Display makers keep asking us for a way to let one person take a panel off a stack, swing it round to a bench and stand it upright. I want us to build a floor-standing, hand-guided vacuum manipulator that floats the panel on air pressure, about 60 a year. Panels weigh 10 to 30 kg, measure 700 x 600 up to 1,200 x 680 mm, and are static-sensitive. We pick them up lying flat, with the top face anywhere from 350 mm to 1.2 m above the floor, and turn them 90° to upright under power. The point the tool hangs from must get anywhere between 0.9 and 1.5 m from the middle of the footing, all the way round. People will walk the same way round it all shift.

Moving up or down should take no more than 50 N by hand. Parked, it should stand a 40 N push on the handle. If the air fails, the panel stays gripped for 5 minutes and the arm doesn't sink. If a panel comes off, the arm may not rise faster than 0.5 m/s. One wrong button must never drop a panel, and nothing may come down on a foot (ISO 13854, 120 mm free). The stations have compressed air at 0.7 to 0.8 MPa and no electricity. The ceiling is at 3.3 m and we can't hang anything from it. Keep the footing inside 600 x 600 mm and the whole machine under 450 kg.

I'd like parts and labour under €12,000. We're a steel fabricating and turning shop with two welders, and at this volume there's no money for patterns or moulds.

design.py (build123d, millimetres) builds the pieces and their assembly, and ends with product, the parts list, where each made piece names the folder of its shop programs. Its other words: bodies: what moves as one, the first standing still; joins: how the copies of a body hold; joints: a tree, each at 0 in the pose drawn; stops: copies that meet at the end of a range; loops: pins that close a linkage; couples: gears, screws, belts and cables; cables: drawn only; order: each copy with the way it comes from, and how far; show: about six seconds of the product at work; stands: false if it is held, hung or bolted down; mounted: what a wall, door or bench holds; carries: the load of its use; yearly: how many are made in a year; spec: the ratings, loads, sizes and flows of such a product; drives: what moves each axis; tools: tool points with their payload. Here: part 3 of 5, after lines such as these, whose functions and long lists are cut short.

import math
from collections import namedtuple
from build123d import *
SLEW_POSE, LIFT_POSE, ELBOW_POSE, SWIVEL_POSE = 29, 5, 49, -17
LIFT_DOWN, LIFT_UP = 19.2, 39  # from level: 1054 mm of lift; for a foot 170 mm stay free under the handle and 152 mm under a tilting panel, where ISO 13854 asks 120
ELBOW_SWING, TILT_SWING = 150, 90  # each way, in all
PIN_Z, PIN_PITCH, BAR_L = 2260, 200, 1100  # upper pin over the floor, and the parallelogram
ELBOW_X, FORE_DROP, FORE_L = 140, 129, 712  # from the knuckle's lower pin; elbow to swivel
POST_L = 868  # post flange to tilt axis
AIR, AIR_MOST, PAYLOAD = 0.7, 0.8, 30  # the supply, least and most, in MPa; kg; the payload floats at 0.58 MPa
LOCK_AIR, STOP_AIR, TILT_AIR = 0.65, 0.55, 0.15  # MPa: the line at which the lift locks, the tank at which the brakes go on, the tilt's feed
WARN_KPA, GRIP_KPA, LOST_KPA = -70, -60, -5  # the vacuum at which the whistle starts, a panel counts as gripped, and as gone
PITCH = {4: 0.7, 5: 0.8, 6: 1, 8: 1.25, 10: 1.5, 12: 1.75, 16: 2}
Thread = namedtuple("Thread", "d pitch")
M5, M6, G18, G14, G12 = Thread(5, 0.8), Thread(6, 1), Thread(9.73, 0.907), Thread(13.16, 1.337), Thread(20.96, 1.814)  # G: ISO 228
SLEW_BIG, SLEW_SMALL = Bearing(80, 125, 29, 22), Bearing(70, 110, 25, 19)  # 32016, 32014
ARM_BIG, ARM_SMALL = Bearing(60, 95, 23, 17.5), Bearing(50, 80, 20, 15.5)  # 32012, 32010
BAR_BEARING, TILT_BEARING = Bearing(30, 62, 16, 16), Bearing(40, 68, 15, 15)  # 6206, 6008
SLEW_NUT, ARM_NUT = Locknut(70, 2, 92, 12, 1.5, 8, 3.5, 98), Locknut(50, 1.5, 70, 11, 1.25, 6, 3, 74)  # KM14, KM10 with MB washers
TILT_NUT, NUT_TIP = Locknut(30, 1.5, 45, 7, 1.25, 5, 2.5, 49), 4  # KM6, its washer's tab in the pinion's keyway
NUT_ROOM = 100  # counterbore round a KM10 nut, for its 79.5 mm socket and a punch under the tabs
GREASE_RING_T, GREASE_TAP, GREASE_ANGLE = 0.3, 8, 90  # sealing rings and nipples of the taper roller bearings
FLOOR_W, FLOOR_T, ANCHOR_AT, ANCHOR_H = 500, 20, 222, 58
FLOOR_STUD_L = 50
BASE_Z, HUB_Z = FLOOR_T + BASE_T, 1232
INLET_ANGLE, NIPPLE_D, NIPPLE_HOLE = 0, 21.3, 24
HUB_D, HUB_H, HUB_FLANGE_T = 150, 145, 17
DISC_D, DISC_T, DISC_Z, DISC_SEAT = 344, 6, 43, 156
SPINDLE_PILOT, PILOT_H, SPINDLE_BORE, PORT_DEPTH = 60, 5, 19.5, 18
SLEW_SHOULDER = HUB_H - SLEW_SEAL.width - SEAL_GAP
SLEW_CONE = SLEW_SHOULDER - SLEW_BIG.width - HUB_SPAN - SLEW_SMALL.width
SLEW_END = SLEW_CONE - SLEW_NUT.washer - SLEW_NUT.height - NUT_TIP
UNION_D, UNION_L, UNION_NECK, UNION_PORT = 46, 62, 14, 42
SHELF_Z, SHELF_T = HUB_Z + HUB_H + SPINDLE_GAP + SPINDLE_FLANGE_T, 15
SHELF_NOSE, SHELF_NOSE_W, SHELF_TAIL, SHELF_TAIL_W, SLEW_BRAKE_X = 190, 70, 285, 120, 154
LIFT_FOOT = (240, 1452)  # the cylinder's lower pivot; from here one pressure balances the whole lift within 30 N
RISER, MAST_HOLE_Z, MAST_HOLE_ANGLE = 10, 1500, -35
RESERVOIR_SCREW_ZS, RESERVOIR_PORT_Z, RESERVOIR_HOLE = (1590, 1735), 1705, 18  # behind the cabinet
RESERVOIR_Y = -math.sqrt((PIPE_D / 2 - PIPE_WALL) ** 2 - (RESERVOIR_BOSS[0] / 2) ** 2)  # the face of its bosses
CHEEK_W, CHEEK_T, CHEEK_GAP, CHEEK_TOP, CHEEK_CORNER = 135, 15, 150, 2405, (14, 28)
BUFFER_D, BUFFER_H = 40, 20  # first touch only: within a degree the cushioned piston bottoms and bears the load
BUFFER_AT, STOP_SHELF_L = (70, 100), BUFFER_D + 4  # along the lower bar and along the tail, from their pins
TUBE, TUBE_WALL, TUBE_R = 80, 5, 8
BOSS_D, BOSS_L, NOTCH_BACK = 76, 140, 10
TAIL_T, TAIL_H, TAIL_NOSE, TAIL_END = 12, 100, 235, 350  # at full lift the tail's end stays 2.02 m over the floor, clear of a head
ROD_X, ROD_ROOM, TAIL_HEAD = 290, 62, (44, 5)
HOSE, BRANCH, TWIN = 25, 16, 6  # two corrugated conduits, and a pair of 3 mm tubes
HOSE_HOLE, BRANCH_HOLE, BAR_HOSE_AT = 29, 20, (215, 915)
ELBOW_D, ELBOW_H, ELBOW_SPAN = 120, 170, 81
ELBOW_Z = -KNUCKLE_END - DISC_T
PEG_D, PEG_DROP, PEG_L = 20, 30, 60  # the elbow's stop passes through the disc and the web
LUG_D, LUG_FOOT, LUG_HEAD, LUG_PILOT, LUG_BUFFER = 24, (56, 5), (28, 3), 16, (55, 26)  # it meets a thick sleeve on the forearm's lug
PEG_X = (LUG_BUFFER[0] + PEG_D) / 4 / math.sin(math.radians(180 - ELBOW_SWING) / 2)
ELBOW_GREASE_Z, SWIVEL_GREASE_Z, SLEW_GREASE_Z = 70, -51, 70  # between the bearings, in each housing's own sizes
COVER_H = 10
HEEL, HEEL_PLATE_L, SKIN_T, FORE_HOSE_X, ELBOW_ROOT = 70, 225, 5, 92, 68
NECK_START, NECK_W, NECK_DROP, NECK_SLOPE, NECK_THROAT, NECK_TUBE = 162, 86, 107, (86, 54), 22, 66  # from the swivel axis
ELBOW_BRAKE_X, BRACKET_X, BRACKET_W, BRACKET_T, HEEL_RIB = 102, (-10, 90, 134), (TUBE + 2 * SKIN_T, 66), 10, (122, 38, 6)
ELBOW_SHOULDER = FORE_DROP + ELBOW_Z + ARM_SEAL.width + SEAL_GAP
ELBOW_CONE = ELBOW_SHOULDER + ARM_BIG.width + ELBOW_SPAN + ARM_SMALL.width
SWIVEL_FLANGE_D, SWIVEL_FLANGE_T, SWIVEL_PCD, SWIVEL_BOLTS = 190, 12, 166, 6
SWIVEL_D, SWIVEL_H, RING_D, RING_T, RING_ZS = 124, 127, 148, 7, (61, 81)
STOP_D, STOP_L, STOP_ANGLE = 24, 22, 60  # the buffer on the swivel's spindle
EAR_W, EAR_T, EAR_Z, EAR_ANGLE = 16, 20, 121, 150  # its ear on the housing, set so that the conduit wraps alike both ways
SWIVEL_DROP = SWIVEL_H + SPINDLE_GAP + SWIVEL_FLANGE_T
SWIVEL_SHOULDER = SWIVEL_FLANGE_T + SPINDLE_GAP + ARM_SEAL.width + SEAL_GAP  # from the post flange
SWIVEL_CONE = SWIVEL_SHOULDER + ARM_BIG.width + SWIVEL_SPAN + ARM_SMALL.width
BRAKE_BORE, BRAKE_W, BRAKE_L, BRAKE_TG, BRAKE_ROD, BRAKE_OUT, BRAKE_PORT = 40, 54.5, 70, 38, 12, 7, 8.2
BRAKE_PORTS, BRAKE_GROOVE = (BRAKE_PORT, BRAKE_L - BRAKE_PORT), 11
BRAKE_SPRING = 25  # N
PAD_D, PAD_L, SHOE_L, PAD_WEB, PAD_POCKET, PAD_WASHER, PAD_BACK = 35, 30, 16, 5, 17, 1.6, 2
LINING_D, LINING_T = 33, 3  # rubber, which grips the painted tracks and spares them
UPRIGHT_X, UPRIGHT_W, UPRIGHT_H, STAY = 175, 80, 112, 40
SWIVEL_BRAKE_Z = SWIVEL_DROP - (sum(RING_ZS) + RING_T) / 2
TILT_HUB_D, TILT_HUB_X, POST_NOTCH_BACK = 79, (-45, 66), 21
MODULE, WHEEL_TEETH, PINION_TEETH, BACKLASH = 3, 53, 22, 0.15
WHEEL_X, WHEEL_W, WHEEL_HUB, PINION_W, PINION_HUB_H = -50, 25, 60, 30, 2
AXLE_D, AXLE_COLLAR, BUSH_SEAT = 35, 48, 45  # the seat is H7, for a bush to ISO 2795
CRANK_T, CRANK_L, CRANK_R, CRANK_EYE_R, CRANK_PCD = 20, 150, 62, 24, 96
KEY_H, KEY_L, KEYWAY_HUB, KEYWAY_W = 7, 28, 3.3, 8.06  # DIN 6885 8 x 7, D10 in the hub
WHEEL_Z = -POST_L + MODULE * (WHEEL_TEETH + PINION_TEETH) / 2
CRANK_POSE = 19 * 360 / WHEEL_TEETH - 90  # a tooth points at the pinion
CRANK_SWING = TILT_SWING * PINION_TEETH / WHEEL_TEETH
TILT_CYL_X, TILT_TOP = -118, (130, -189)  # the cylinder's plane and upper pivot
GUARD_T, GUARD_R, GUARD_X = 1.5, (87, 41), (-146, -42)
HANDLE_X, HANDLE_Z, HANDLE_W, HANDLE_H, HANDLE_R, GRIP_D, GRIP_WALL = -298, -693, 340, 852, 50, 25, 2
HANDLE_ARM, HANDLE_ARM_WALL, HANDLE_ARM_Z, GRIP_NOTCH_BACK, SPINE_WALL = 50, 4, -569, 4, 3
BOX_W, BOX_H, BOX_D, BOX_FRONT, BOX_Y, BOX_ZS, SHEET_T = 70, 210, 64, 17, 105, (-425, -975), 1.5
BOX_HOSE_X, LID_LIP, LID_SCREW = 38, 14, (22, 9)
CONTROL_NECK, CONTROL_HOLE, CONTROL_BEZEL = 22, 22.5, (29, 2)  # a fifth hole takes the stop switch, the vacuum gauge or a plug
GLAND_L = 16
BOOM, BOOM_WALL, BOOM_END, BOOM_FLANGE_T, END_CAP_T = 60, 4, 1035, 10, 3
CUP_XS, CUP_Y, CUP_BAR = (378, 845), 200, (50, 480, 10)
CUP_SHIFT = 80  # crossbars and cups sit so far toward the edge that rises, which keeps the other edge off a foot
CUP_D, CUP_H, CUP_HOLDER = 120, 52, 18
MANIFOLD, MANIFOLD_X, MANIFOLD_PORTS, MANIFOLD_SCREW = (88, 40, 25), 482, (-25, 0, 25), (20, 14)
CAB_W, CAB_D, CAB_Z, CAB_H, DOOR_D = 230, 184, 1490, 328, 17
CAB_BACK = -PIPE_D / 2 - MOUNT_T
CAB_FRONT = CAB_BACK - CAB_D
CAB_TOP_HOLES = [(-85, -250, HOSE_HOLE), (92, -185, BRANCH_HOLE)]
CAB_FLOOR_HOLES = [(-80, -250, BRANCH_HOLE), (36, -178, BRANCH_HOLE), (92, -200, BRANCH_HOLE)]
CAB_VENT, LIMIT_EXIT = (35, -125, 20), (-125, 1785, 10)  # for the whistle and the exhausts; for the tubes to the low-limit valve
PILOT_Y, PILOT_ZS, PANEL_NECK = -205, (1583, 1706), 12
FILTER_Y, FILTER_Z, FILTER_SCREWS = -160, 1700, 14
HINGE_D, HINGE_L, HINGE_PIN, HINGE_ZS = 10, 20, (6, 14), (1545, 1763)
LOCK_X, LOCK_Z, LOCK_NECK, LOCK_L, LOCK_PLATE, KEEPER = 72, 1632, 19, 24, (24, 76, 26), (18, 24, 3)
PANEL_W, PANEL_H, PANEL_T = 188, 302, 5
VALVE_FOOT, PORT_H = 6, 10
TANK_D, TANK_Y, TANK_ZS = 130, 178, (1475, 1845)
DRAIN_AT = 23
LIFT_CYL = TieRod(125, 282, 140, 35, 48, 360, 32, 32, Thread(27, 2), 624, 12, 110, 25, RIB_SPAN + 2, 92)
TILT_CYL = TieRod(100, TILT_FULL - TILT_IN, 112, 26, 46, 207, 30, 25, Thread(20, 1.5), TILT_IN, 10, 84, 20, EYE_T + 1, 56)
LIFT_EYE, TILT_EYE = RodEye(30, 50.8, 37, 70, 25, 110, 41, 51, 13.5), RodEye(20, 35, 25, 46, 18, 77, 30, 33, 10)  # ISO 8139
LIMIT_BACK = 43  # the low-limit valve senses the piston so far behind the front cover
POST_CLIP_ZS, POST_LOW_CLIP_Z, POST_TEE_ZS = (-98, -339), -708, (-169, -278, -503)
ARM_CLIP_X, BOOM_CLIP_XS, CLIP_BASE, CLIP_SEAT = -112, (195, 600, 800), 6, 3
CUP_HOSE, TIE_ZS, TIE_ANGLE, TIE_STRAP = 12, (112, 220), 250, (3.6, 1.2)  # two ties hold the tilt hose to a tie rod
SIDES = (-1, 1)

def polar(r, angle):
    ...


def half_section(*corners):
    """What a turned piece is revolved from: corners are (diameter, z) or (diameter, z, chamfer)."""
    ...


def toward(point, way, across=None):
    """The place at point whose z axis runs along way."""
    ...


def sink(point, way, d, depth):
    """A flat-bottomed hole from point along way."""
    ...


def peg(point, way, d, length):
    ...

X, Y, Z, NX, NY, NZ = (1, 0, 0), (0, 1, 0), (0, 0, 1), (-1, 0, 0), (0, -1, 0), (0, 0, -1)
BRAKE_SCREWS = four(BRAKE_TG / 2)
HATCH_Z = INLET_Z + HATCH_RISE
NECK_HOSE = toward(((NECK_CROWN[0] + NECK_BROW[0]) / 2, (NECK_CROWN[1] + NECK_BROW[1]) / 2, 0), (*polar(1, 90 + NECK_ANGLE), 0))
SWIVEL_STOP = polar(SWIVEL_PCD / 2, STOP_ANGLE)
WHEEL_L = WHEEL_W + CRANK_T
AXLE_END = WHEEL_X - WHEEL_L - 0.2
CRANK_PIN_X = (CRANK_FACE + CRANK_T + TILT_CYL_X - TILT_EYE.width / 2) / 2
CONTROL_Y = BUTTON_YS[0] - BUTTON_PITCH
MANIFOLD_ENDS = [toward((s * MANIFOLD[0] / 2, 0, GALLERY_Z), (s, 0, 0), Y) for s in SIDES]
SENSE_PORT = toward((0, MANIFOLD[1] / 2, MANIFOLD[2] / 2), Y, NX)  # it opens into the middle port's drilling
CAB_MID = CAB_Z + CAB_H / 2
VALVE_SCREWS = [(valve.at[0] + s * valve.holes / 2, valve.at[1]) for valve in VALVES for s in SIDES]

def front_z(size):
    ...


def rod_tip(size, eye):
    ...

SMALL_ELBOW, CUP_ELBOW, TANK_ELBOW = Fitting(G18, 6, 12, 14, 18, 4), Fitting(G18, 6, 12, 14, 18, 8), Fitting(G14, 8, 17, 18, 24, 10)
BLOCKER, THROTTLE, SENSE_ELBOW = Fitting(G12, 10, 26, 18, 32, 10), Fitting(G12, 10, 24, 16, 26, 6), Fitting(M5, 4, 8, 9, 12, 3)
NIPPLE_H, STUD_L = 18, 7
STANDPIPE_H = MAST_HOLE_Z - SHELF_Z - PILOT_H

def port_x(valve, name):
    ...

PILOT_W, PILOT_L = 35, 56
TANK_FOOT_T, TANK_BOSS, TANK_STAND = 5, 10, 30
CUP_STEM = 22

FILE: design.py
def grommet(d, hole, wall, high=2):
    """With d = 0 it is closed; a high one is a gland."""
    with BuildPart() as piece:
        revolve(half_section((d, high), (hole + 6, high, 1), (hole + 6, 0), (hole, 0), (hole, -wall), (hole + 1.4, -wall), (hole - 1, -wall - 2), (d, -wall - 2)), Axis.Z)
    return piece.part


def box_tee():
    """A gland with a branch along x."""
    with BuildPart() as tee:
        add(grommet(BRANCH, BRANCH_HOLE, SHEET_T, 2 * GLAND_L))
        peg((0, 0, GLAND_L), X, BRANCH + 5, 2 * GLAND_L - 4)
        Hole(BRANCH / 2)
        sink((0, 0, GLAND_L), X, BRANCH, 2 * GLAND_L)
    return tee.part


TIE_SPAN = (TILT_CYL.tie + CUP_HOSE) / 2 + 0.2


def cable_tie():
    """Round a tie rod on the z axis, and the hose beside it along x."""
    wide, thick = TIE_STRAP
    with BuildPart() as tie:
        with BuildSketch():
            for grow, mode in ((thick, Mode.ADD), (0, Mode.SUBTRACT)):
                rod, hose_ = TILT_CYL.tie / 2 + grow, CUP_HOSE / 2 + grow
                lean = math.degrees(math.acos((rod - hose_) / TIE_SPAN))
                Circle(rod, mode=mode)
                with Locations((TIE_SPAN, 0)):
                    Circle(hose_, mode=mode)
                Polygon(polar(rod, -lean), Vector(polar(hose_, -lean)) + (TIE_SPAN, 0), Vector(polar(hose_, lean)) + (TIE_SPAN, 0), polar(rod, lean), align=None, mode=mode)
        extrude(amount=wide / 2, both=True)
        with Locations((TIE_SPAN + (CUP_HOSE + thick) / 2, 0, 0)):
            Box(4.6, 6.4, 6.2, align=(Align.MIN, Align.CENTER, Align.CENTER))
    return tie.part


# ================================================================ where things stand
def at(frame, x=0.0, y=0.0, z=0.0):
    return [round(v, 3) for v in (frame * Pos(x, y, z)).position]


def way(frame, direction):
    return [round(v, 5) for v in (frame * Pos(*direction)).position - frame.position]


def upright(y):
    """A plate that stands in the x-z plane, from y toward the viewer."""
    return Pos(0, y, 0) * Rot(90, 0, 0)


def side_pair(inner, thickness):
    return upright(-inner), upright(inner + thickness)


def across(x):
    """A plate or turned piece whose z runs along x, and whose y is up."""
    return toward((x, 0, 0), X, Y)


def seats(frame, points, z, direction=Z):
    return [frame * toward((x, y, z), direction, X) for x, y in points]


def aimed(foot, eye, pin):
    """A cylinder's place from its pivot toward its rod eye, and the distance between the two."""
    run = Vector(eye) - Vector(foot)
    return toward(foot, run, Vector(pin).cross(run)), run.length


O = (0, 0, 0)
MAST = Location()
BASE = Rot(0, 0, SLEW_POSE)
HUB, SPINDLE = BASE * Pos(0, 0, HUB_Z), Pos(0, 0, HUB_Z)
UNION = HUB * Rot(0, 0, INLET_ANGLE) * Pos(0, 0, SLEW_END - UNION_NECK)
INLET = UNION * toward((UNION_D / 2, 0, -UNION_PORT), X, NZ)
HATCH = BASE * Rot(0, 0, INLET_ANGLE) * Pos(0, 0, HATCH_Z)
STANDPIPE = Pos(0, 0, SHELF_Z + PILOT_H) * Rot(0, 0, MAST_HOLE_ANGLE)
OUTLET = STANDPIPE * toward((UNION_D / 2, 0, STANDPIPE_H), X, Z)
UPPER, LOWER = (Pos(0, 0, PIN_Z - drop) * Rot(0, LIFT_POSE, 0) for drop in (0, PIN_PITCH))
ALONG_ARM = toward(O, NX, Z)
STOP_SHELVES = [Pos(0, 0, z) * Rot(0, angle, 0) * Pos(x, 0, -TUBE / 2 - BUFFER_H) for z, angle, x in ((PIN_Z - PIN_PITCH, -LIFT_DOWN, -BUFFER_AT[0]), (PIN_Z, LIFT_UP, BUFFER_AT[1]))]
RESERVOIR_PORT = toward((0, RESERVOIR_Y, RESERVOIR_PORT_Z), NY, X)
PIVOTS = [UPPER, LOWER, UPPER * Pos(-BAR_L, 0, 0), LOWER * Pos(-BAR_L, 0, 0)]
KNUCKLE = Pos(PIVOTS[3].position)
ELBOW = KNUCKLE * Pos(-ELBOW_X, 0, 0)
FORE = ELBOW * Pos(0, 0, -FORE_DROP) * Rot(0, 0, ELBOW_POSE)
NECK = FORE * Pos(-FORE_L, 0, 0)
SWIVEL = NECK * Pos(0, 0, -NECK_DROP - SWIVEL_FLANGE_T)
TOOL = SWIVEL * Pos(0, 0, -SWIVEL_DROP) * Rot(0, 0, SWIVEL_POSE)
TILT, AXLE = TOOL * Pos(0, 0, -POST_L), TOOL * Pos(0, 0, WHEEL_Z)
SHAFT, WHEEL = TILT * across(0), AXLE * across(0) * Rot(0, 0, CRANK_POSE)
GUARD = AXLE * across(GUARD_X[0])
HANDLE = TOOL * Pos(HANDLE_X, 0, HANDLE_Z)
BOXES = [TOOL * toward((HANDLE_X - BOX_FRONT, s * BOX_Y, z), X, Y) for z in BOX_ZS for s in SIDES]
CAB = toward((0, CAB_BACK, CAB_MID), NY, X)
PANEL = CAB * Pos(0, 0, SHEET_T + PANEL_T)
LOCK = toward((LOCK_X, CAB_FRONT - DOOR_D, LOCK_Z), NY, X)
HINGES = [Pos(-(CAB_W + HINGE_D) / 2, CAB_FRONT, z) for z in HINGE_ZS]
FILTER = toward((CAB_W / 2, FILTER_Y, FILTER_Z), X, Y)
PILOTS = [toward((SHEET_T - CAB_W / 2, PILOT_Y, z), NX, Y) for z in PILOT_ZS]

LIFT_BARREL, LIFT_LENGTH = aimed((LIFT_FOOT[0], 0, LIFT_FOOT[1]), (UPPER * Pos(ROD_X, 0, 0)).position, Y)
TILT_AIM, TILT_LENGTH = aimed((TILT_CYL_X, *TILT_TOP), Vector(TILT_CYL_X, *polar(CRANK_L, CRANK_POSE)) + Vector(0, 0, WHEEL_Z), X)
TILT_BARREL = TOOL * TILT_AIM
LIFT_OUT = LIFT_LENGTH - LIFT_CYL.closed
LIFT_PORTS = [toward((0, -LIFT_CYL.cover / 2, z), NY, (2, 0, 1)) for z in (LIFT_CYL.ear + LIFT_CYL.rear / 2, front_z(LIFT_CYL) + LIFT_CYL.front / 2)]
LIMIT = LIFT_BARREL * Pos(LIFT_CYL.ties / 2, LIFT_CYL.ties / 2, front_z(LIFT_CYL) - LIMIT_BACK) * Rot(0, 0, 45)
TIES = [TILT_BARREL * Pos(-TILT_CYL.ties / 2, -TILT_CYL.ties / 2, z) * Rot(0, 0, TIE_ANGLE) for z in TIE_ZS]
TILT_PORTS = [toward((-TILT_CYL.cover / 2, 0, z), NX, NY) for z in (TILT_CYL.ear + TILT_CYL.rear / 2, front_z(TILT_CYL) + TILT_CYL.front / 2)]

BRAKES = [toward((-SLEW_BRAKE_X, 0, SHELF_Z), NZ, NX), FORE * toward((ELBOW_BRAKE_X, 0, -TUBE / 2), Z, NX), TOOL * toward((-UPRIGHT_X, 0, SWIVEL_BRAKE_Z), X, NZ)]
BRAKE_ELBOWS = [brake * toward((0, -BRAKE_W / 2, z), NY, outlet) for z, outlets in zip(BRAKE_PORTS, (((-1, 0, 1), NZ, X), ((-1, 0, -1), (-1, 0, -2), (1, 0, -1))))
                for brake, outlet in zip(BRAKES, outlets)]
PAD_AT = Pos(0, 0, BRAKE_L + BRAKE_OUT + PAD_BACK)
LININGS = [PAD_AT * Pos(0, 0, length) for length in (PAD_L, PAD_L, SHOE_L)]
BRAKE_GAPS = [room - lining.position.Z - LINING_T for lining, room in zip(LININGS, (SHELF_Z - HUB_Z - DISC_Z - DISC_T, FORE_DROP + ELBOW_Z + TUBE / 2, UPRIGHT_X - RING_D / 2))]

SLEW_CUPS = [Pos(0, 0, SLEW_SHOULDER - SLEW_BIG.width), toward((0, 0, SLEW_CONE + SLEW_SMALL.width), NZ, X)]
ARM_SPINDLES = [(FORE, ELBOW_SHOULDER, ELBOW_CONE), (TOOL, SWIVEL_SHOULDER, SWIVEL_CONE)]
ARM_BIG_AT = [frame * toward((0, 0, shoulder + ARM_BIG.width), NZ, X) for frame, shoulder, _ in ARM_SPINDLES]
ARM_SMALL_AT = [frame * Pos(0, 0, cone - ARM_SMALL.width) for frame, _, cone in ARM_SPINDLES]
ARM_NUTS_AT = [frame * Pos(0, 0, cone + under) for (frame, _, cone), under in zip(ARM_SPINDLES, (0, GREASE_RING_T))]
SLEW_NUT_AT = SPINDLE * toward((0, 0, SLEW_CONE - GREASE_RING_T), NZ, X)
NIPPLES = [frame * Pos(0, 0, z) * Rot(0, 0, angle) * across(od / 2) for frame, z, angle, od in (
    (HUB, SLEW_GREASE_Z, GREASE_ANGLE, HUB_D), (ELBOW, ELBOW_Z + ELBOW_GREASE_Z, 180, ELBOW_D), (SWIVEL, SWIVEL_GREASE_Z, GREASE_ANGLE, SWIVEL_D))]
BAR_BEARINGS = [pivot * toward((0, s * BOSS_L / 2, 0), (0, -s, 0), X) for pivot in PIVOTS for s in SIDES]
TILT_BEARINGS = [SHAFT * Pos(0, 0, z) for z in (TILT_HUB_X[1] - TILT_BEARING.width, TILT_HUB_X[0])]
CAPS = [pivot * toward((0, s * (CHEEK_GAP / 2 + CHEEK_T), 0), (0, s, 0), X) for pivot in PIVOTS for s in SIDES]
CAPS += [AXLE * toward((AXLE_END, 0, 0), NX, Y), UPPER * toward((ROD_X, TUBE / 2 + TAIL_T, 0), Y, X)]
PEG, LUG = ELBOW * toward((PEG_X, 0, ELBOW_Z - PEG_DROP + PEG_L), NZ, X), FORE * Pos(-PEG_X, 0, TUBE / 2)
SWIVEL_BUFFER, EAR = TOOL * Pos(*SWIVEL_STOP, SWIVEL_FLANGE_T), SWIVEL * Rot(0, 0, EAR_ANGLE) * Pos(0, 0, -EAR_Z)
TILT_PINS = [TILT_BARREL * upright(0), WHEEL * Pos(CRANK_L, 0, CRANK_PIN_X)]

CUPS = [TILT * Pos(x, CUP_SHIFT + s * CUP_Y, -BOOM / 2 - CUP_BAR[2]) for x in CUP_XS for s in SIDES]
BLOCK = TILT * Pos(MANIFOLD_X, 0, BOOM / 2)
BLOCK_INLET, BLOCK_OUTLET, BLOCK_SENSE = (BLOCK * place for place in (*MANIFOLD_ENDS, SENSE_PORT))
BLOCK_ELBOWS = [BLOCK * Pos(x, 0, MANIFOLD[2]) * Rot(0, 0, angle) for x, angle in zip(MANIFOLD_PORTS, (165, 45, -5))]
CUP_ELBOWS = [cup * Pos(0, 0, CUP_STEM) * Rot(0, 0, angle) for cup, angle in zip(CUPS, (0, -80, 0, -100))]
POST_CLIPS = [TOOL * toward((0, -TUBE / 2, z), NY, X) for z in POST_CLIP_ZS]
SMALL_CLIPS = [TOOL * toward((0, -TUBE / 2, POST_LOW_CLIP_Z), NY, X), TOOL * toward((ARM_CLIP_X, 0, HANDLE_ARM_Z + HANDLE_ARM / 2), Z, Y), *[TILT * toward((x, 0, BOOM / 2), Z, Y) for x in BOOM_CLIP_XS]]
POST_HOSE_Y = -TUBE / 2 - CLIP_BASE - HOSE / 2
ELBOW_TEE_Z = -125
TEES = [FORE * Pos(-FORE_HOSE_X, 0, ELBOW_TEE_Z), *[TOOL * Pos(0, POST_HOSE_Y, z) * Rot(0, 0, 180) for z in POST_TEE_ZS]]
CAB_EXITS = [*seats(MAST, [h[:2] for h in CAB_TOP_HOLES], CAB_Z + CAB_H), *seats(MAST, [h[:2] for h in CAB_FLOOR_HOLES], CAB_Z, NZ), toward((CAB_W / 2, *LIMIT_EXIT[:2]), X, Y)]
BOX_HOLES = [box * toward((0, s * BOX_H / 2, BOX_HOSE_X), (0, s, 0), X) for s in SIDES for box in BOXES]
BOX_TEE = BOXES[0] * toward((0, -BOX_H / 2, BOX_HOSE_X), NY, Z)
CONTROLS = [box * toward((0, CONTROL_Y, 0), NZ, NX) for box in BOXES]

TANK_PORTS = [toward((0, TANK_Y + y, z + s * TANK_BOSS), (0, 0, s), X) for y, s, z in ((0, -1, TANK_ZS[0]), (0, 1, TANK_ZS[1]), (DRAIN_AT, -1, TANK_ZS[0]))]
GROMMETS = [*[LOWER * toward((-x, 0, -TUBE / 2), NZ, X) for x in BAR_HOSE_AT], FORE * toward((-FORE_HOSE_X, 0, -TUBE / 2), NZ, X), NECK * upright(0) * NECK_HOSE]


# ================================================================ pieces
def copies(text):
    """'Column, Gusset 1-2' stands for Column-1, Gusset-1 and Gusset-2; @name is a group."""
    found = []
    for item in text.split(", "):
        name, _, numbers = item.rpartition(" ") if item[-1].isdigit() else (item, "", "1")
        first, _, last = numbers.partition("-")
        found += [item] if item[0] == "@" else [f"{name}-{k}" for k in range(int(first), int(last or first) + 1)]
    return found


def made(names, material, finish):
    return {name: {"folder": name.lower().replace(" ", "_"), "material": material, "finish": finish} for name in names.split(", ")}


def standard(names, what, finish="zinc steel"):
    return {name: {"bought": what, "finish": finish} for name in names.split(", ")}


def unit(name, what, finish, material, grams, *threads, **more):
    return {name: {"bought": what, "finish": finish, "material": material, "grams": grams, **({"threads": list(threads)} if threads else {}), **more}}


def thread(male, size, frame, start, end):
    return {"male": male, "d": size.d, "pitch": size.pitch, "from": at(frame, z=start), "to": at(frame, z=end)}


def male(size, start, end, frame=Location()):
    return thread(True, size, frame, start, end)


def female(size, start, end, frame=Location()):
    return thread(False, size, frame, start, end)


def metric(d):
    return Thread(d, PITCH[d])


def cylinder_parts(name, what, size, eye, ports, grams):
    rear, tube, front, tie, rod = grams
    return {
        **unit(f"{name} rear cover", what, BLACK, "aluminium", rear, female(G12, 0, -14, ports[0])),
        **unit(f"{name} barrel", what, "aluminium", "aluminium", tube),
        **unit(f"{name} front cover", what, BLACK, "aluminium", front, female(G12, 0, -14, ports[1])),
        **unit(f"{name} tie rod", what, ZINC, "steel", tie),
        **unit(f"{name} rod", what, "chrome", "steel", rod, male(size.thread, size.closed - eye.reach - eye.nut - 6, rod_tip(size, eye))),
    }


def eye_parts(name, eye, size, grams):
    what = f"rod end ISO 8139, {eye.bore} mm, female M{size.d} x {size.pitch}"
    return {**unit(f"{name} rod eye", what, ZINC, "steel", grams[0], female(size, -eye.reach, eye.deep - eye.reach)), **unit(f"{name} eye ball", what, "steel", "steel", grams[1]),
            **unit(f"{name} rod nut", f"thin nut ISO 8675 M{size.d} x {size.pitch}", ZINC, "steel", grams[2], female(size, 0, eye.nut))}


def taper_parts(name, number, size, grams):
    what = f"taper roller bearing {number}, {size.bore} x {size.od} x {size.width}"
    return {**unit(f"{name} cup", what, "steel", "bearing steel", round(0.55 * grams)), **unit(f"{name} cone", what, "steel", "bearing steel", round(0.45 * grams))}


def ball_parts(name, number, size, grams):
    what = f"sealed ball bearing {number}-2RS, {size.bore} x {size.od} x {size.width}"
    return {**unit(f"{name} bearing outer", what, "steel", "bearing steel", round(0.65 * grams)), **unit(f"{name} bearing inner", what, "steel", "bearing steel", round(0.35 * grams))}


def nut_parts(name, number, size, grams):
    return {**unit(f"{name} locknut", f"locknut KM{number}, M{size.d} x {size.pitch}", "steel", "steel", grams, female(size, 0, size.height)),
            **unit(f"{name} tab washer", f"tab washer MB{number}", "steel", "steel", round(0.14 * grams))}


def air_fitting(name, what, size, grams):
    return unit(name, what, "nickel", "brass", grams, male(size.thread, 0, -size.stud))


S235, S355, C45, CRMO, DC01 = "mild steel S235", "structural steel S355", "steel C45", "alloy steel 42CrMo4", "steel DC01"
YELLOW, GREY, BROWN, BLACK, ZINC, DARK = "#e6b410 paint", "#b9b4ab paint", "#7b6551 paint", "black paint", "zinc steel", "blackened steel"
RUBBER, PLASTIC = "black rubber", "black plastic"
PANEL_THREAD, LOCK_THREAD, CONTROL_THREAD = Thread(PANEL_NECK, 0.75), Thread(LOCK_NECK, 1), Thread(CONTROL_NECK, 1)
LIFT_NAME = f"low-friction air cylinder {LIFT_CYL.bore} x {LIFT_CYL.stroke}, cushioned at both ends, magnetic piston, rear clevis, 1 MPa"
TILT_NAME = f"air cylinder {TILT_CYL.bore} x {TILT_CYL.stroke:.0f}, long barrel, cushioned at both ends, rear clevis, 1 MPa"
BRAKE_NAME = f"compact air cylinder ISO 21287, {BRAKE_BORE} x 25, spring return, 1 MPa"
UNION_NAME, LOCK_NAME, NIPPLE_NAME = "rotary air union G1/2, one passage, 1 MPa", "cabinet cam lock, 19 mm, quarter turn, with tongue", "push-in fitting G1/4 for 8 mm tube"

PIECES = {
    **made("Floor plate", S235, BROWN),
    **made("Base plate, Column, Gusset, Column flange, Slew disc, Mast shelf, Mast tube, Shelf rib, Mount bar, Mast flange, Head foot, Cheek, Head roof, Stop shelf", S235, YELLOW),
    **made("Upper bar, Lower bar, Tail tube, Tail plate, Knuckle plate, Knuckle web, Elbow disc", S235, YELLOW),
    **made("Forearm, Heel plate, Heel cap, Heel bracket, Heel rib, Neck plate, Neck back, Neck throat, Neck flange", S235, YELLOW),
    **made("Post flange, Post, Brake upright, Brake stay, Cylinder arm root, Cylinder arm reach, Cylinder arm cap, Cylinder lug, Crank shield", S235, YELLOW),
    **made("Handle pad, Handle foot, Handle arm, Handle bow, Box stub, Boom flange, Boom, Boom rib, Boom cap, Cup bar, Rest bar, Rest cap, Lock keeper, Door tab, Hinge pin, Hinge socket", S235, YELLOW),
    **made("Slew hub, Bar boss, Elbow housing, Elbow spindle, Elbow peg, Elbow lug, Swivel housing, Swivel ear, Tilt hub, Wheel axle, Crank, Handle bar", S355, YELLOW),
    **made("Hatch cover, Button box, Box lid, Cabinet, Cabinet top, Cabinet floor, Door", DC01, YELLOW),
    **made("Guard band, Guard lid, Guard back, Guard tab, Guard lug", DC01, GREY),
    **made("Slew spindle", CRMO, ZINC), **made("Swivel spindle, Tilt shaft, Tail pin, Foot pin, Tilt pin", C45, ZINC),
    **made("Wheel", CRMO, DARK), **made("Arm pin, Pinion", C45, DARK),
    **made("Pin cap, Bar spacer, Bar sleeve, Eye spacer, Crank spacer, Tilt spacer, Valve panel", S235, ZINC),
    **made("Brake pad, Brake shoe", "phenolic laminate", "#c9b48a plastic"),
    **made("Manifold", "aluminium 6061-T6", "aluminium"),

    # Screws of class 8.8, the dark ones 12.9; each that has no locking nut goes in with threadlocker. At the round flanges their tips stand out.
    **unit("Anchor", "wedge anchor M16 x 150", ZINC, "steel", 90, male(metric(16), 0, ANCHOR_H - 6)),
    **standard("Anchor washer, Base washer", "ISO7089 M16"), **standard("Pad washer", "ISO7089 M8"), **standard("Anchor nut", "ISO4032 M16"), **standard("Cup nut", "ISO4035 M16"),
    **standard("Levelling nut", "ISO4032 M12"), **standard("Plumbing nut", "ISO4032 M8"), **standard("Head nut", "ISO7040 M10"), **standard("Boom nut", "ISO7040 M8"),
    **standard("Levelling screw", "ISO4026 M12x50"), **standard("Earthing stud", f"ISO4026 M12x{FLOOR_STUD_L}", DARK), **standard("Plumbing screw", "ISO4762 M8x30"), **standard("Base screw", "ISO4762 M16x40", DARK),
    **standard("Column screw, Mast screw", "ISO4762 M12x40"), **standard("Reservoir screw", "ISO7380 M5x16"),
    **standard("Head screw", "ISO4762 M10x45"), **standard("Crank screw", "ISO4762 M10x35"), **standard("Swivel screw, Post screw", "ISO4762 M10x30"),
    **standard("Swivel stop screw", "ISO4762 M12x35", DARK), **standard("Boom screw", "ISO4762 M8x35"), **standard("Pad screw, Handle screw", "ISO4762 M8x20"), **standard("Cabinet screw, Tank screw", "ISO4762 M8x16"),
    **standard("Slew brake screw", "ISO4762 M6x25"), **standard("Elbow brake screw, Swivel brake screw", "ISO4762 M6x20"),
    **standard("Manifold screw", "ISO4762 M4x30"), **standard("Valve screw, Filter screw", "ISO4762 M4x10"), **standard("Cap screw", "ISO10642 M8x20"),
    **standard("Clip screw", "ISO7380 M4x8"), **standard("Hatch screw, Shield screw, Guard lid screw, Guard tab screw, Tongue screw", "ISO7380 M5x8"), **standard("Lid screw", "TAPPING 2.9x9.5"),
    **standard("Head dowel, Crank dowel", "ISO2338 8x30", "steel"), **standard("Boom dowel", "ISO2338 8x20", "steel"),
    **unit("Pinion key", f"parallel key DIN 6885 AB 8 x 7 x {KEY_L}", "steel", "steel", 12),
    **unit("Lift circlip", "circlip DIN 471, 25 x 1.2", DARK, "spring steel", 2, flexible=True),
    **unit("Tilt circlip", "circlip DIN 471, 20 x 1.2", DARK, "spring steel", 1.3, flexible=True),
    **unit("Pad backing", "large washer ISO7093 M8, 24 x 2", ZINC, "steel", 6),

    **taper_parts("Upper slew", 32016, SLEW_BIG, 1270), **taper_parts("Lower slew", 32014, SLEW_SMALL, 840),
    **taper_parts("Large arm", 32012, ARM_BIG, 590), **taper_parts("Small arm", 32010, ARM_SMALL, 370),
    **ball_parts("Bar", 6206, BAR_BEARING, 200), **ball_parts("Tilt", 6008, TILT_BEARING, 190),
    **nut_parts("Slew", 14, SLEW_NUT, 240), **nut_parts("Arm", 10, ARM_NUT, 140), **nut_parts("Tilt", 6, TILT_NUT, 43),
    **unit("Slew seal", "shaft seal DIN 3760 A 100 x 130 x 12, NBR", RUBBER, "rubber NBR", 95),
    **unit("Arm seal", "shaft seal DIN 3760 A 75 x 100 x 10, NBR", RUBBER, "rubber NBR", 50),
    **unit("Elbow cover", f"end cover {NUT_ROOM} x {COVER_H}, NBR", RUBBER, "rubber NBR", 65),
    **unit("Slew grease ring", "sheet sealing ring for taper roller bearing 32014", ZINC, "steel", 15), **unit("Swivel grease ring", "sheet sealing ring for taper roller bearing 32010", ZINC, "steel", 9),
    **unit("Grease nipple", "grease nipple DIN 71412 A M6", ZINC, "steel", 3, male(M6, 0, -5.5)),
    **unit("Brake lining", f"friction washer {LINING_D} x {PAD_POCKET} x {LINING_T}, NBR 80 Shore A", RUBBER, "rubber NBR", 2.5),
    **unit("Wheel bush", f"sintered bronze bush {AXLE_D} E7 x {BUSH_SEAT} r7 x {WHEEL_L}", "bronze", "sintered bronze", 190),
    **unit("Lift buffer", f"rubber buffer {BUFFER_D} x {BUFFER_H} with M8 stud", RUBBER, "rubber NR", 50, male(metric(8), 0, -10)),
    **unit("Elbow buffer", f"polyurethane buffer sleeve {LUG_D} x {LUG_BUFFER[0]} x {LUG_BUFFER[1]}, 90 Shore A", "#c99a1e plastic", "TPU", 60),
    **unit("Swivel buffer", f"polyurethane buffer {STOP_D} x {STOP_L} on a steel sleeve for M12", PLASTIC, "TPU", 25),

    **cylinder_parts("Lift", LIFT_NAME, LIFT_CYL, LIFT_EYE, LIFT_PORTS, (2700, 1600, 1700, 400, 3900)), **eye_parts("Lift", LIFT_EYE, LIFT_CYL.thread, (900, 230, 90)),
    **cylinder_parts("Tilt", TILT_NAME, TILT_CYL, TILT_EYE, TILT_PORTS, (1400, 730, 1000, 170, 1700)), **eye_parts("Tilt", TILT_EYE, TILT_CYL.thread, (320, 90, 35)),
    **unit("Brake cylinder", BRAKE_NAME, "aluminium", "aluminium", 370, *[female(metric(6), 0, 12, Pos(x, y)) for x, y in BRAKE_SCREWS],
           *[female(G18, 0, 7.5, toward((0, -BRAKE_W / 2, z), Y)) for z in BRAKE_PORTS]),
    **unit("Brake rod", BRAKE_NAME, "chrome", "steel", 70, female(metric(8), BRAKE_L + BRAKE_OUT, BRAKE_L + BRAKE_OUT - 14)),
    **unit("Union rotor", UNION_NAME, "steel", "steel", 140, male(G12, 0, 12)),
    **unit("Union housing", UNION_NAME, "brass", "brass", 520, female(G12, 0, 14, toward((UNION_D / 2, 0, -UNION_PORT), NX))),
    **unit("Air coupling", "long nipple G1/2 with swivel elbow for 10 mm tube", "nickel", "brass", 290, male(G12, 0, -12)),
    **unit("Standpipe", "long nipple G1/2 with swivel elbow, female G1/2", "nickel", "brass", 600, male(G12, 0, -12), female(G12, 0, 14, toward((UNION_D / 2, 0, STANDPIPE_H), NX))),
    **unit("Manifold inlet", NIPPLE_NAME, "nickel", "brass", 18, male(G14, 0, -STUD_L)), **unit("Manifold outlet", NIPPLE_NAME, "nickel", "brass", 18, male(G14, 0, -STUD_L)),
    **air_fitting("Sense elbow", "push-in elbow M5 for 3 mm tube", SENSE_ELBOW, 4),
    **unit("Silencer", "sintered silencer G1/2", "brass", "brass", 45, male(G12, 0, -10)),
    **air_fitting("Hose-break valve", "hose-break valve G1/2 for 10 mm tube, shuts at 1200 l/min", BLOCKER, 140), **air_fitting("Tilt throttle", "meter-out throttle G1/2 for 6 mm tube", THROTTLE, 95),
    **air_fitting("Brake elbow", "push-in elbow G1/8 for 4 mm tube", SMALL_ELBOW, 12), **air_fitting("Vacuum elbow", "push-in elbow G1/8 for 8 mm tube", CUP_ELBOW, 14),
    **unit("Balance regulator", "air-piloted precision regulator, 0.01 to 0.8 MPa, 4000 l/min", "aluminium", "aluminium", 750),
    **unit("Pilot regulator", "miniature precision regulator 0.01 to 0.8 MPa, panel mount", "aluminium", "aluminium", 140, male(PANEL_THREAD, 0, 9)),
    **unit("Filter regulator", "filter regulator 40 um with gauge and shut-off, 1 MPa", "#3c3f44 plastic", "aluminium", 420, *[female(metric(4), 0, 10, Pos(s * FILTER_SCREWS, 0)) for s in SIDES]),
    **unit("Shuttle valve", "shuttle valve for 4 mm tube", "aluminium", "aluminium", 60),
    **unit("Supply block", "distributor block with two non-return valves, eleven ports", "aluminium", "aluminium", 190),
    **unit("Ejector", "multistage vacuum ejector with filter, non-return valve, air-saving cut-out and silencer, -75 to -85 kPa, 100 l/min", PLASTIC, "PA6", 220),
    **unit("Vacuum reservoir", "vacuum reservoir 2 l with mounting bosses", "aluminium", "aluminium", 600,
           *[female(M5, 0, 10, toward((0, 0, z), Y)) for z in RESERVOIR_SCREW_ZS], female(G14, 0, 14, toward((0, 0, RESERVOIR_PORT_Z), Y))),
    **unit("Reservoir fitting", "long push-in fitting G1/4 for 8 mm tube", "nickel", "brass", 45, male(G14, 0, -STUD_L)),
    **unit("Vacuum pilot valve", f"vacuum-operated 3/2 valve, normally closed, set to {GRIP_KPA} kPa", "aluminium", "aluminium", 110),
    **unit("Loss valve", f"vacuum-operated 3/2 diaphragm valve, normally open, set to {LOST_KPA} kPa", "aluminium", "aluminium", 90),
    **unit("Warning whistle", f"pneumatic warning unit for vacuum lifters: it whistles at a vacuum weaker than {WARN_KPA} kPa, or a line under {LOCK_AIR} MPa", "aluminium", "aluminium", 110),
    **unit("Lock-up valve", f"air-piloted lock-up valve, shuts under {LOCK_AIR} MPa, flow limited to 400 l/min both ways", "aluminium", "aluminium", 320),
    **unit("Grip valve", "twin 3/2 memory valve, fit for vacuum, double pressure pilot", "aluminium", "aluminium", 160),
    **unit("Tilt valve", "5/3 valve, closed centre, double pressure pilot, manual overrides", "aluminium", "aluminium", 150),
    **unit("Brake valve", "3/2 memory valve with two outlets and a piped exhaust, double pressure pilot, manual override", "aluminium", "aluminium", 130),
    **unit("Stop valve", f"air-piloted twin 3/2 valve, one open and one shut at rest, return spring set to {STOP_AIR} MPa, manual override", "aluminium", "aluminium", 150),
    **unit("Tilt regulator", f"preset pressure regulator {TILT_AIR} MPa, tamper-proof, relieving, with reverse flow", "aluminium", "aluminium", 90),
    **unit("Lowering valve", "air-piloted twin 3/2 valve, one open and one shut at rest, spring return, with a 60 l/min throttle and manual override", "aluminium", "aluminium", 150),
    **unit("Load valve", "3/2 memory valve, double pressure pilot", "aluminium", "aluminium", 110),
    **unit("Interlock valve", "differential pressure 3/2 valve, normally closed, opens within 5 kPa of its reference", "aluminium", "aluminium", 130),
    **unit("Low-limit valve", "magnet-operated 3/2 proximity valve, normally open, on a tie-rod clip", PLASTIC, "PA6", 20),
    **unit("Delay valve", "pneumatic time-delay valve, set to 1.5 s", "aluminium", "aluminium", 100),
    **unit("Air button", "push-button 3/2 valve, normally closed, piped exhaust, for 3 mm tube, panel mount", "nickel", "aluminium", 45, male(PANEL_THREAD, 0, 8)),
    **unit("Stop switch", "latching toggle 3/2 valve for 3 mm tube, 22 mm panel mount", "nickel", "aluminium", 35, male(CONTROL_THREAD, 0, -12)),
    **unit("Vacuum gauge", "vacuum gauge 0 to -100 kPa with a red range, 22 mm panel mount", "nickel", "aluminium", 30, male(CONTROL_THREAD, 0, -12)),
    **unit("Control nut", "panel nut M22 x 1", "nickel", "brass", 4, female(CONTROL_THREAD, 0, 2.5)),
    **unit("Box plug", f"blanking plug for a {CONTROL_HOLE} mm hole", "#e6b410 plastic", "TPE", 2.5),
    **unit("Button nut", "panel nut M12 x 0.75", "nickel", "brass", 2, female(PANEL_THREAD, 0, 2.5)),
    **unit("Regulator nut", "panel nut M12 x 0.75", "nickel", "brass", 2, female(PANEL_THREAD, 0, 2.5)),
    **unit("Air tank", "air receiver 4 l, 1 MPa, with feet and a drain port", YELLOW, "steel", 4300, *[female(G14, 0, -TANK_BOSS, Pos(0, -TANK_Y, 0) * place) for place in TANK_PORTS]),
    **unit("Safety valve", "safety valve G1/4, opens at 0.9 MPa", "brass", "brass", 35, male(G14, 0, -STUD_L)), **air_fitting("Tank elbow", "push-in elbow G1/4 for 10 mm tube", TANK_ELBOW, 30),
    **unit("Drain cock", "drain cock G1/4", "brass", "brass", 30, male(G14, 0, -STUD_L)),
    **unit("Cup holder", "suction cup holder M16 with G1/8 port and an open bore", "aluminium", "aluminium", 130, male(metric(16), 0, CUP_STEM), female(G18, CUP_STEM, CUP_STEM - 8)),
    **unit("Bellows cup", f"bellows suction cup {CUP_D} mm, antistatic NBR", RUBBER, "rubber NBR", 140),
    **unit("Lock housing", LOCK_NAME, "chrome", "zinc", 75, male(LOCK_THREAD, 0, -LOCK_L)),
    **unit("Lock plug", LOCK_NAME, "chrome", "zinc", 20, female(M5, -LOCK_L - 2.9, -LOCK_L + 7.1)),
    **unit("Lock tongue", "cam lock tongue 35 mm", ZINC, "steel", 15),
    **unit("Lock nut", "panel nut M19 x 1", ZINC, "steel", 2.5, female(LOCK_THREAD, 0, 2.5)),
    **unit("Large clip", f"conduit clip {HOSE} mm", PLASTIC, "PA6", 8), **unit("Small clip", f"conduit clip {BRANCH} mm", PLASTIC, "PA6", 5),
    **unit("Conduit tee", f"hinged conduit tee {HOSE} x {BRANCH} mm", PLASTIC, "PA6", 20),
    **unit("Grommet", f"rubber grommet {HOSE} mm for a {HOSE_HOLE} mm hole", RUBBER, "rubber EPDM", 3),
    **unit("Large cabinet grommet", f"rubber sleeve grommet {HOSE} mm for sheet", RUBBER, "rubber EPDM", 10), **unit("Small cabinet grommet", f"rubber sleeve grommet {BRANCH} mm for sheet", RUBBER, "rubber EPDM", 7),
    **unit("Box grommet", f"rubber sleeve grommet {BRANCH} mm for sheet", RUBBER, "rubber EPDM", 7), **unit("Blind grommet", f"closed rubber grommet for a {BRANCH_HOLE} mm hole", RUBBER, "rubber EPDM", 2.5),
    **unit("Box tee", f"rubber tee grommet {BRANCH} mm for sheet", RUBBER, "rubber EPDM", 14), **unit("Tube grommet", f"rubber grommet {TWIN} mm for sheet", RUBBER, "rubber EPDM", 0.5),
    **unit("Cable tie", f"cable tie {TIE_STRAP[0]} x 140", "white plastic", "PA6", 0.5, flexible=True),
}

# ================================================================ what moves as one
LIFT_UNIT, TILT_UNIT = (f"{name} rear cover, {name} barrel, {name} front cover, {name} tie rod 1-4" for name in ("Lift", "Tilt"))
VALVE_UNITS = ("Supply block, Balance regulator, Lock-up valve, Brake valve, Tilt valve, Stop valve, Lowering valve, Interlock valve, Shuttle valve, Load valve, Vacuum pilot valve, "
               "Loss valve, Grip valve, Ejector, Delay valve, Warning whistle, Tilt regulator")
BODIES = {name: copies(text) for name, text in {
    "column": "Floor plate, Earthing stud, Anchor 1-4, Anchor washer 1-4, Anchor nut 1-4, Base plate, Base washer 1-6, Base screw 1-6, Levelling screw 1-4, Levelling nut 1-4, Column, Gusset 1-4, Column flange, "
              "Slew hub, Slew disc, Column screw 1-6, Upper slew cup, Lower slew cup, Slew seal, Grease nipple 1, Union housing, Hatch cover, Hatch screw 1-2, Air coupling 1",
    "mast": "Slew spindle, Upper slew cone, Lower slew cone, Slew grease ring, Slew tab washer, Slew locknut, Union rotor, Standpipe, Air coupling 2, Mast shelf, Mast screw 1-6, Mast tube, Shelf rib 1-2, Mount bar 1-4, "
            "Mast flange, Head dowel 1-2, Head foot, Head screw 1-8, Head nut 1-8, Cheek 1-2, Head roof, Stop shelf 1-2, Lift buffer 1-2, Bar bearing inner 1-4, Bar spacer 1-4, Bar sleeve 1-2, Arm pin 1-2, Pin cap 1-4, "
            "Cap screw 1-4, Brake cylinder 1, Brake elbow 1, Brake elbow 4, Slew brake screw 1-4, Cabinet, Cabinet top, Cabinet floor, Lock keeper, Hinge pin 1-2, Valve panel, "
            f"Cabinet screw 1-4, {VALVE_UNITS}, Valve screw 1-{len(VALVE_SCREWS)}, Pilot regulator 1-2, Regulator nut 1-2, Vacuum reservoir, Reservoir screw 1-2, Reservoir fitting, "
            "Filter regulator, Filter screw 1-2, Air tank, Tank screw 1-4, Tank elbow, Safety valve, Drain cock, Large cabinet grommet, Small cabinet grommet 1-4, Tube grommet",
    "upper bar": "Upper bar, Tail tube, Tail plate 1-2, Bar boss 1, Bar boss 3, Bar bearing outer 1-2, Bar bearing outer 5-6, Lift eye ball, Eye spacer 1-2, Tail pin, Pin cap 10, Cap screw 10",
    "lower bar": "Lower bar, Bar boss 2, Bar boss 4, Bar bearing outer 3-4, Bar bearing outer 7-8, Grommet 1-2",
    "lift barrel": f"{LIFT_UNIT}, Foot pin, Lift circlip 1-2, Silencer, Hose-break valve, Low-limit valve",
    "lift rod": "Lift rod, Lift rod nut, Lift rod eye",
    "knuckle": "Knuckle plate 1-2, Knuckle web 1-2, Elbow housing, Elbow disc, Elbow cover, Large arm cup 1, Small arm cup 1, Arm seal 1, Grease nipple 2, Elbow peg, "
               "Bar bearing inner 5-8, Bar spacer 5-8, Bar sleeve 3-4, Arm pin 3-4, Pin cap 5-8, Cap screw 5-8",
    "forearm": "Forearm, Elbow spindle, Elbow lug, Elbow buffer, Heel plate 1-2, Heel cap, Heel bracket, Heel rib, Neck plate 1-2, Neck back, Neck throat, Neck flange, Large arm cone 1, "
               "Small arm cone 1, Arm tab washer 1, Arm locknut 1, Swivel housing, Swivel screw 1-6, Plumbing screw 1-6, Plumbing nut 1-6, Large arm cup 2, Small arm cup 2, "
               "Arm seal 2, Grease nipple 3, Swivel ear, Brake cylinder 2, Brake elbow 2, Brake elbow 5, Elbow brake screw 1-4, Conduit tee 1, Grommet 3-4",
    "post": "Swivel spindle, Large arm cone 2, Small arm cone 2, Swivel grease ring, Arm tab washer 2, Arm locknut 2, Swivel buffer, Swivel stop screw, Post flange, Post screw 1-6, Post, "
            "Brake upright, Brake stay, Brake cylinder 3, Brake elbow 3, Brake elbow 6, Swivel brake screw 1-4, Cylinder arm root, Cylinder arm reach, Cylinder arm cap, Cylinder lug, "
            "Tilt hub, Tilt bearing outer 1-2, Wheel axle, Pin cap 9, Cap screw 9, Guard band, Guard back, Guard lug 1-2, Guard lid, Guard lid screw 1-2, "
            "Guard tab 1-2, Guard tab screw 1-2, Crank shield, Shield screw 1-2, Handle pad, Handle foot, Handle screw 1-4, Handle arm, Handle bar, Handle bow 1-2, Box stub 1-8, Button box 1-4, "
            "Box lid 1-4, Lid screw 1-8, Air button 1-16, Button nut 1-16, Vacuum gauge, Stop switch, Control nut 1-2, Box plug 1-2, Box tee, Box grommet 1-5, Blind grommet 1-2, "
            "Large clip 1-2, Small clip 1-2, Clip screw 1-4, Conduit tee 2-4",
    "boom": "Tilt shaft, Tilt bearing inner 1-2, Tilt spacer, Pinion key, Pinion, Tilt tab washer, Tilt locknut, Boom dowel, Boom flange, Boom screw 1-8, Boom nut 1-8, Boom, Boom rib 1-8, Boom cap, "
            "Cup bar 1-2, Rest bar 1-2, Rest cap 1-4, Cup holder 1-4, Bellows cup 1-4, Cup nut 1-4, Vacuum elbow 1-7, Manifold, Manifold screw 1-2, Manifold inlet, Manifold outlet, Sense elbow, Small clip 3-5, Clip screw 5-7",
    "wheel": "Wheel, Wheel bush, Crank, Crank dowel, Crank screw 1-4, Crank spacer, Tilt pin 2, Tilt circlip 3-4, Tilt eye ball",
    "tilt barrel": f"{TILT_UNIT}, Tilt pin, Tilt circlip 1-2, Tilt throttle 1-2, Cable tie 1-2",
    "tilt rod": "Tilt rod, Tilt rod nut, Tilt rod eye",
    "slew pad": "Brake rod 1, Pad backing 1, Brake pad 1, Brake lining 1, Pad washer 1, Pad screw 1",
    "elbow pad": "Brake rod 2, Pad backing 2, Brake pad 2, Brake lining 2, Pad washer 2, Pad screw 2",
    "swivel shoe": "Brake rod 3, Pad backing 3, Brake shoe, Brake lining 3, Pad washer 3, Pad screw 3",
    "door": "Door, Door tab, Hinge socket 1-2, Lock housing, Lock nut",
    "tongue": "Lock plug, Lock tongue, Tongue screw",
}.items()}


def joined(kind, *pairs):
    """Each copy of a pair's first list with each of its second."""
    return [[a, b, kind] for first, second in pairs for a in copies(first) for b in copies(second)]


JOINS = joined(  # MIG fillet welds; TIG on sheet and on the handle
    "weld", ("Base plate", "Column, Gusset 1-4"), ("Column", "Gusset 1-4, Column flange"), ("Slew hub", "Slew disc"),
    ("Mast shelf", "Mast tube, Shelf rib 1-2"), ("Mast tube", "Shelf rib 1-2, Mount bar 1-4, Mast flange"), ("Cheek 1-2", "Head foot, Head roof, Stop shelf 1-2"),
    ("Upper bar", "Bar boss 1, Bar boss 3"), ("Tail tube", "Bar boss 1"), ("Tail plate 1-2", "Upper bar, Tail tube, Bar boss 1"), ("Lower bar", "Bar boss 2, Bar boss 4"),
    ("Knuckle plate 1-2, Elbow housing", "Knuckle web 1-2"), ("Elbow disc", "Elbow housing, Knuckle plate 1-2"), ("Elbow peg", "Knuckle web 1"), ("Swivel housing", "Swivel ear"),
    ("Forearm", "Elbow spindle, Elbow lug, Heel plate 1-2, Heel cap, Heel bracket, Neck plate 1-2, Neck back"), ("Heel bracket", "Heel rib"),
    ("Neck plate 1-2, Neck flange", "Neck back, Neck throat"), ("Neck flange", "Neck plate 1-2"),
    ("Post", "Post flange, Brake stay, Cylinder arm root, Tilt hub, Wheel axle, Handle pad"), ("Post flange", "Brake upright, Brake stay"),
    ("Cylinder arm reach", "Cylinder arm root, Cylinder arm cap"), ("Cylinder arm cap", "Cylinder lug"), ("Guard band", "Guard back, Guard lug 1-2, Guard tab 1-2"),
    ("Handle arm", "Handle foot, Handle bar"), ("Handle bow 1", "Handle bow 2"), ("Handle bar", "Handle bow 1-2"), ("Handle bow 1", "Box stub 1-4"), ("Handle bow 2", "Box stub 5-8"),
    *[(f"Button box {k}", f"Box stub {2 * k - 1}-{2 * k}") for k in range(1, 5)],
    ("Boom", "Boom flange, Boom rib 1-8, Boom cap, Cup bar 1-2, Rest bar 1-2"), ("Boom flange", "Boom rib 1-8"), ("Rest bar 1", "Rest cap 1-2"), ("Rest bar 2", "Rest cap 3-4"),
    ("Cabinet", "Cabinet top, Cabinet floor, Lock keeper, Hinge pin 1-2"), ("Door", "Door tab, Hinge socket 1-2"),
) + joined(
    "press", ("Slew hub", "Upper slew cup, Lower slew cup, Slew seal"),
    *[(f"Bar boss {k}", f"Bar bearing outer {2 * k - 1}-{2 * k}") for k in range(1, 5)],
    ("Elbow housing", "Large arm cup 1, Small arm cup 1, Arm seal 1, Elbow cover"), ("Swivel housing", "Large arm cup 2, Small arm cup 2, Arm seal 2"),
    ("Tilt hub", "Tilt bearing outer 1-2"), ("Wheel", "Wheel bush, Crank dowel"), ("Mast flange", "Head dowel 1-2"), ("Tilt shaft", "Boom dowel"),
) + joined(
    "snap", ("Foot pin", "Lift circlip 1-2"), ("Tilt pin 1", "Tilt circlip 1-2"), ("Tilt pin 2", "Tilt circlip 3-4"), ("Lower bar", "Grommet 1-2"), ("Forearm", "Grommet 3"), ("Neck back", "Grommet 4"),
    ("Cabinet top", "Large cabinet grommet, Small cabinet grommet 1"), ("Cabinet floor", "Small cabinet grommet 2-4"), ("Cabinet", "Tube grommet"), ("Elbow lug", "Elbow buffer"),
    ("Button box 1", "Box tee, Box grommet 2"), ("Button box 2", "Box grommet 1, Box grommet 3"),
    ("Button box 3", "Box grommet 4, Blind grommet 1, Box plug 1"), ("Button box 4", "Box grommet 5, Blind grommet 2, Box plug 2"),
    *[(f"Cup holder {k}", f"Bellows cup {k}") for k in range(1, 5)],
) + joined(
    "glue", ("Brake pad 1", "Brake lining 1"), ("Brake pad 2", "Brake lining 2"), ("Brake shoe", "Brake lining 3"),
) + joined("clamp", ("Lift tie rod 4", "Low-limit valve")) + joined("tie", ("Tilt tie rod 1", "Cable tie 1-2"))


# ================================================================ joints
def joint(name, kind, on, moves, frame, axis, span=None, **more):
    return {"name": name, "type": kind, "on": on, "moves": moves, "at": at(frame), "axis": way(frame, axis), **({"range": list(span)} if span else {}), **more}


def stop(name, value, pair):
    return {"joint": name, "at": value, "between": copies(pair)}


def loop(first, second, frame, axis):
    return {"between": [first, second], "at": at(frame), "axis": way(frame, axis)}


DOOR_SWING, LOCK_TURN = 217, 90
SWIVEL_MIDDLE, SWIVEL_SWING = EAR_ANGLE - STOP_ANGLE - SWIVEL_POSE - 180, round(180 - math.degrees(math.asin((STOP_D + EAR_W) / SWIVEL_PCD)))
LIFT_RANGE = (-LIFT_DOWN - LIFT_POSE, LIFT_UP - LIFT_POSE)
ELBOW_RANGE = (-ELBOW_SWING - ELBOW_POSE, ELBOW_SWING - ELBOW_POSE)
SWIVEL_RANGE = (SWIVEL_MIDDLE - SWIVEL_SWING, SWIVEL_MIDDLE + SWIVEL_SWING)
BRAKED = [("slew brake", "mast", "slew pad", "Brake lining 1, Slew disc"), ("elbow brake", "forearm", "elbow pad", "Brake lining 2, Elbow disc"), ("swivel brake", "post", "swivel shoe", "Brake lining 3, Swivel housing")]
JOINTS = [  # slew, elbow and swivel swing freely in the hand; their air brakes park them
    joint("slew", "hinge", "column", "mast", SPINDLE, Z, holds_by="hand"),
    joint("lift", "hinge", "mast", "upper bar", UPPER, Y, LIFT_RANGE),
    joint("lower bar", "hinge", "mast", "lower bar", LOWER, Y),
    joint("knuckle", "hinge", "upper bar", "knuckle", PIVOTS[2], Y),
    joint("lift barrel", "hinge", "mast", "lift barrel", LIFT_BARREL, Y),
    joint("lift rod", "slide", "lift barrel", "lift rod", LIFT_BARREL * Pos(0, 0, front_z(LIFT_CYL)), Z),
    joint("elbow", "hinge", "knuckle", "forearm", ELBOW, Z, ELBOW_RANGE, holds_by="hand"),
    joint("swivel", "hinge", "forearm", "post", SWIVEL, Z, SWIVEL_RANGE, holds_by="hand"),
    joint("tilt", "hinge", "post", "boom", TILT, X, (0, TILT_SWING)),
    joint("wheel", "hinge", "post", "wheel", AXLE * Pos(WHEEL_X - WHEEL_L / 2, 0, 0), X),
    joint("tilt barrel", "hinge", "post", "tilt barrel", TILT_BARREL, Y),
    joint("tilt rod", "slide", "tilt barrel", "tilt rod", TILT_BARREL * Pos(0, 0, front_z(TILT_CYL)), Z),
    *[joint(name, "slide", on, moves, brake * Pos(0, 0, BRAKE_L), Z, (0, gap)) for (name, on, moves, _), brake, gap in zip(BRAKED, BRAKES, BRAKE_GAPS)],
    joint("lock", "hinge", "door", "tongue", LOCK, Z, (0, LOCK_TURN), holds_by=copies("Lock housing, Lock plug")),
    joint("door", "hinge", "mast", "door", HINGES[0], NZ, (0, DOOR_SWING), after={"lock": LOCK_TURN}, lifts_off=True, holds_by="hand"),  # it lifts off only when open
]
STOP_LIST = [
    stop("lift", LIFT_RANGE[0], "Lower bar, Lift buffer 1"), stop("lift", LIFT_RANGE[1], "Tail tube, Lift buffer 2"),
    *[stop("elbow", end, "Elbow peg, Elbow buffer") for end in ELBOW_RANGE],
    *[stop("swivel", end, "Swivel ear, Swivel buffer") for end in SWIVEL_RANGE],
    stop("tilt", 0, "Tilt rod, Tilt rear cover"), stop("tilt", TILT_SWING, "Tilt rod, Tilt front cover"),
    *[stop(name, gap, pair) for (name, _, _, pair), gap in zip(BRAKED, BRAKE_GAPS)],
]
LOOPS = [loop("knuckle", "lower bar", PIVOTS[3], Y), loop("lift rod", "upper bar", UPPER * Pos(ROD_X, 0, 0), Y), loop("tilt rod", "wheel", WHEEL * Pos(CRANK_L, 0, TILT_CYL_X), Z)]


def drive(name, pair, area, lever, speed, spring=0):
    return {"joint": name, "by": copies(pair), "rated": round((AIR * area - spring) * lever), "peak": round((AIR_MOST * area - spring) * lever), "speed": speed}


def rod_side(size):
    return math.pi / 4 * (size.bore ** 2 - size.rod ** 2)


def tilt_lever(angle):
    """N m at the boom for each newton of the rod, with the crank at this angle."""
    pin, top = Vector(polar(CRANK_L, angle)), Vector(TILT_TOP) - (0, WHEEL_Z)
    return pin.cross(top).length / (top - pin).length / 1000 * PINION_TEETH / WHEEL_TEETH


DRIVES = [
    drive("lift", "Lift barrel, Lift rod", rod_side(LIFT_CYL), ROD_X / 1000, 15),  # with the arm level; toward both ends the lever shortens as the load's does
    {"joint": "tilt", "by": copies("Tilt barrel, Tilt rod"), "speed": 25, "rated": round(TILT_AIR * rod_side(TILT_CYL) * tilt_lever(CRANK_POSE)),  # pulling, with the cups down
     "peak": round(TILT_AIR * math.pi / 4 * TILT_CYL.bore ** 2 * tilt_lever(CRANK_POSE - CRANK_SWING))},  # pushing, with the panel upright
    *[drive(name, f"Brake cylinder {k}, Brake rod {k}", math.pi / 4 * BRAKE_BORE ** 2, 1, 50, BRAKE_SPRING) for k, (name, *_) in enumerate(BRAKED, 1)],
]


# ================================================================ hoses
def on(body, frame, *points):
    """Stations of a hose: (x, y, z), or (x, y, z, direction) where its way is set."""
    return [(body, Vector(at(frame, *p[:3])), Vector(way(frame, p[3])) if len(p) > 3 else None) for p in points]


def hose(d, *runs, finish=PLASTIC):
    stations = [station for run in runs for station in run]
    through = []
    for k, (body, point, direction) in enumerate(stations):
        if direction is None:
            direction = sum(((b[1] - a[1]) / (b[1] - a[1]).length ** 2 for a, b in zip(stations[max(k - 1, 0):], stations[max(k, 1):k + 2])), Vector())
        through.append([body, [round(v, 2) for v in point], [round(v, 4) for v in direction.normalized()]])
    return {"d": d, "finish": finish, "through": through}


def port(valve, name, direction):
    return on("mast", PANEL, (valve.at[0] + port_x(valve, name), valve.at[1], valve.height + PORT_H, direction))


def pilot_port(k, side, direction):
    return on("mast", PILOTS[k], (side * 8, 0, -PILOT_L, direction))


def cabinet_exit(k, direction, x=0, y=0):
    return on("mast", CAB_EXITS[k], (x, y, -4, direction))


def sleeve_way(k):
    return on("mast", CAB_EXITS[k], (0, 0, -4, Z), (0, 0, GLAND_L, Z))


def cabinet_tube(d, start, points, end):
    return hose(d, start, on("mast", PANEL, *points), end, finish=TUBING)


def outlet(body, frame, size, direction=NX):
    return on(body, frame, (size.reach, 0, size.high, direction))


def clip_way(body, clip, d, direction):
    return on(body, clip, (0, 0, CLIP_BASE + d / 2, direction))


def tee_run(body, k, direction):
    return on(body, TEES[k], (0, 0, 0, direction))


def tee_branch(body, k):
    return on(body, TEES[k], (0, 0, 0, X), (HOSE / 2 + BRANCH, 0, 0, X))
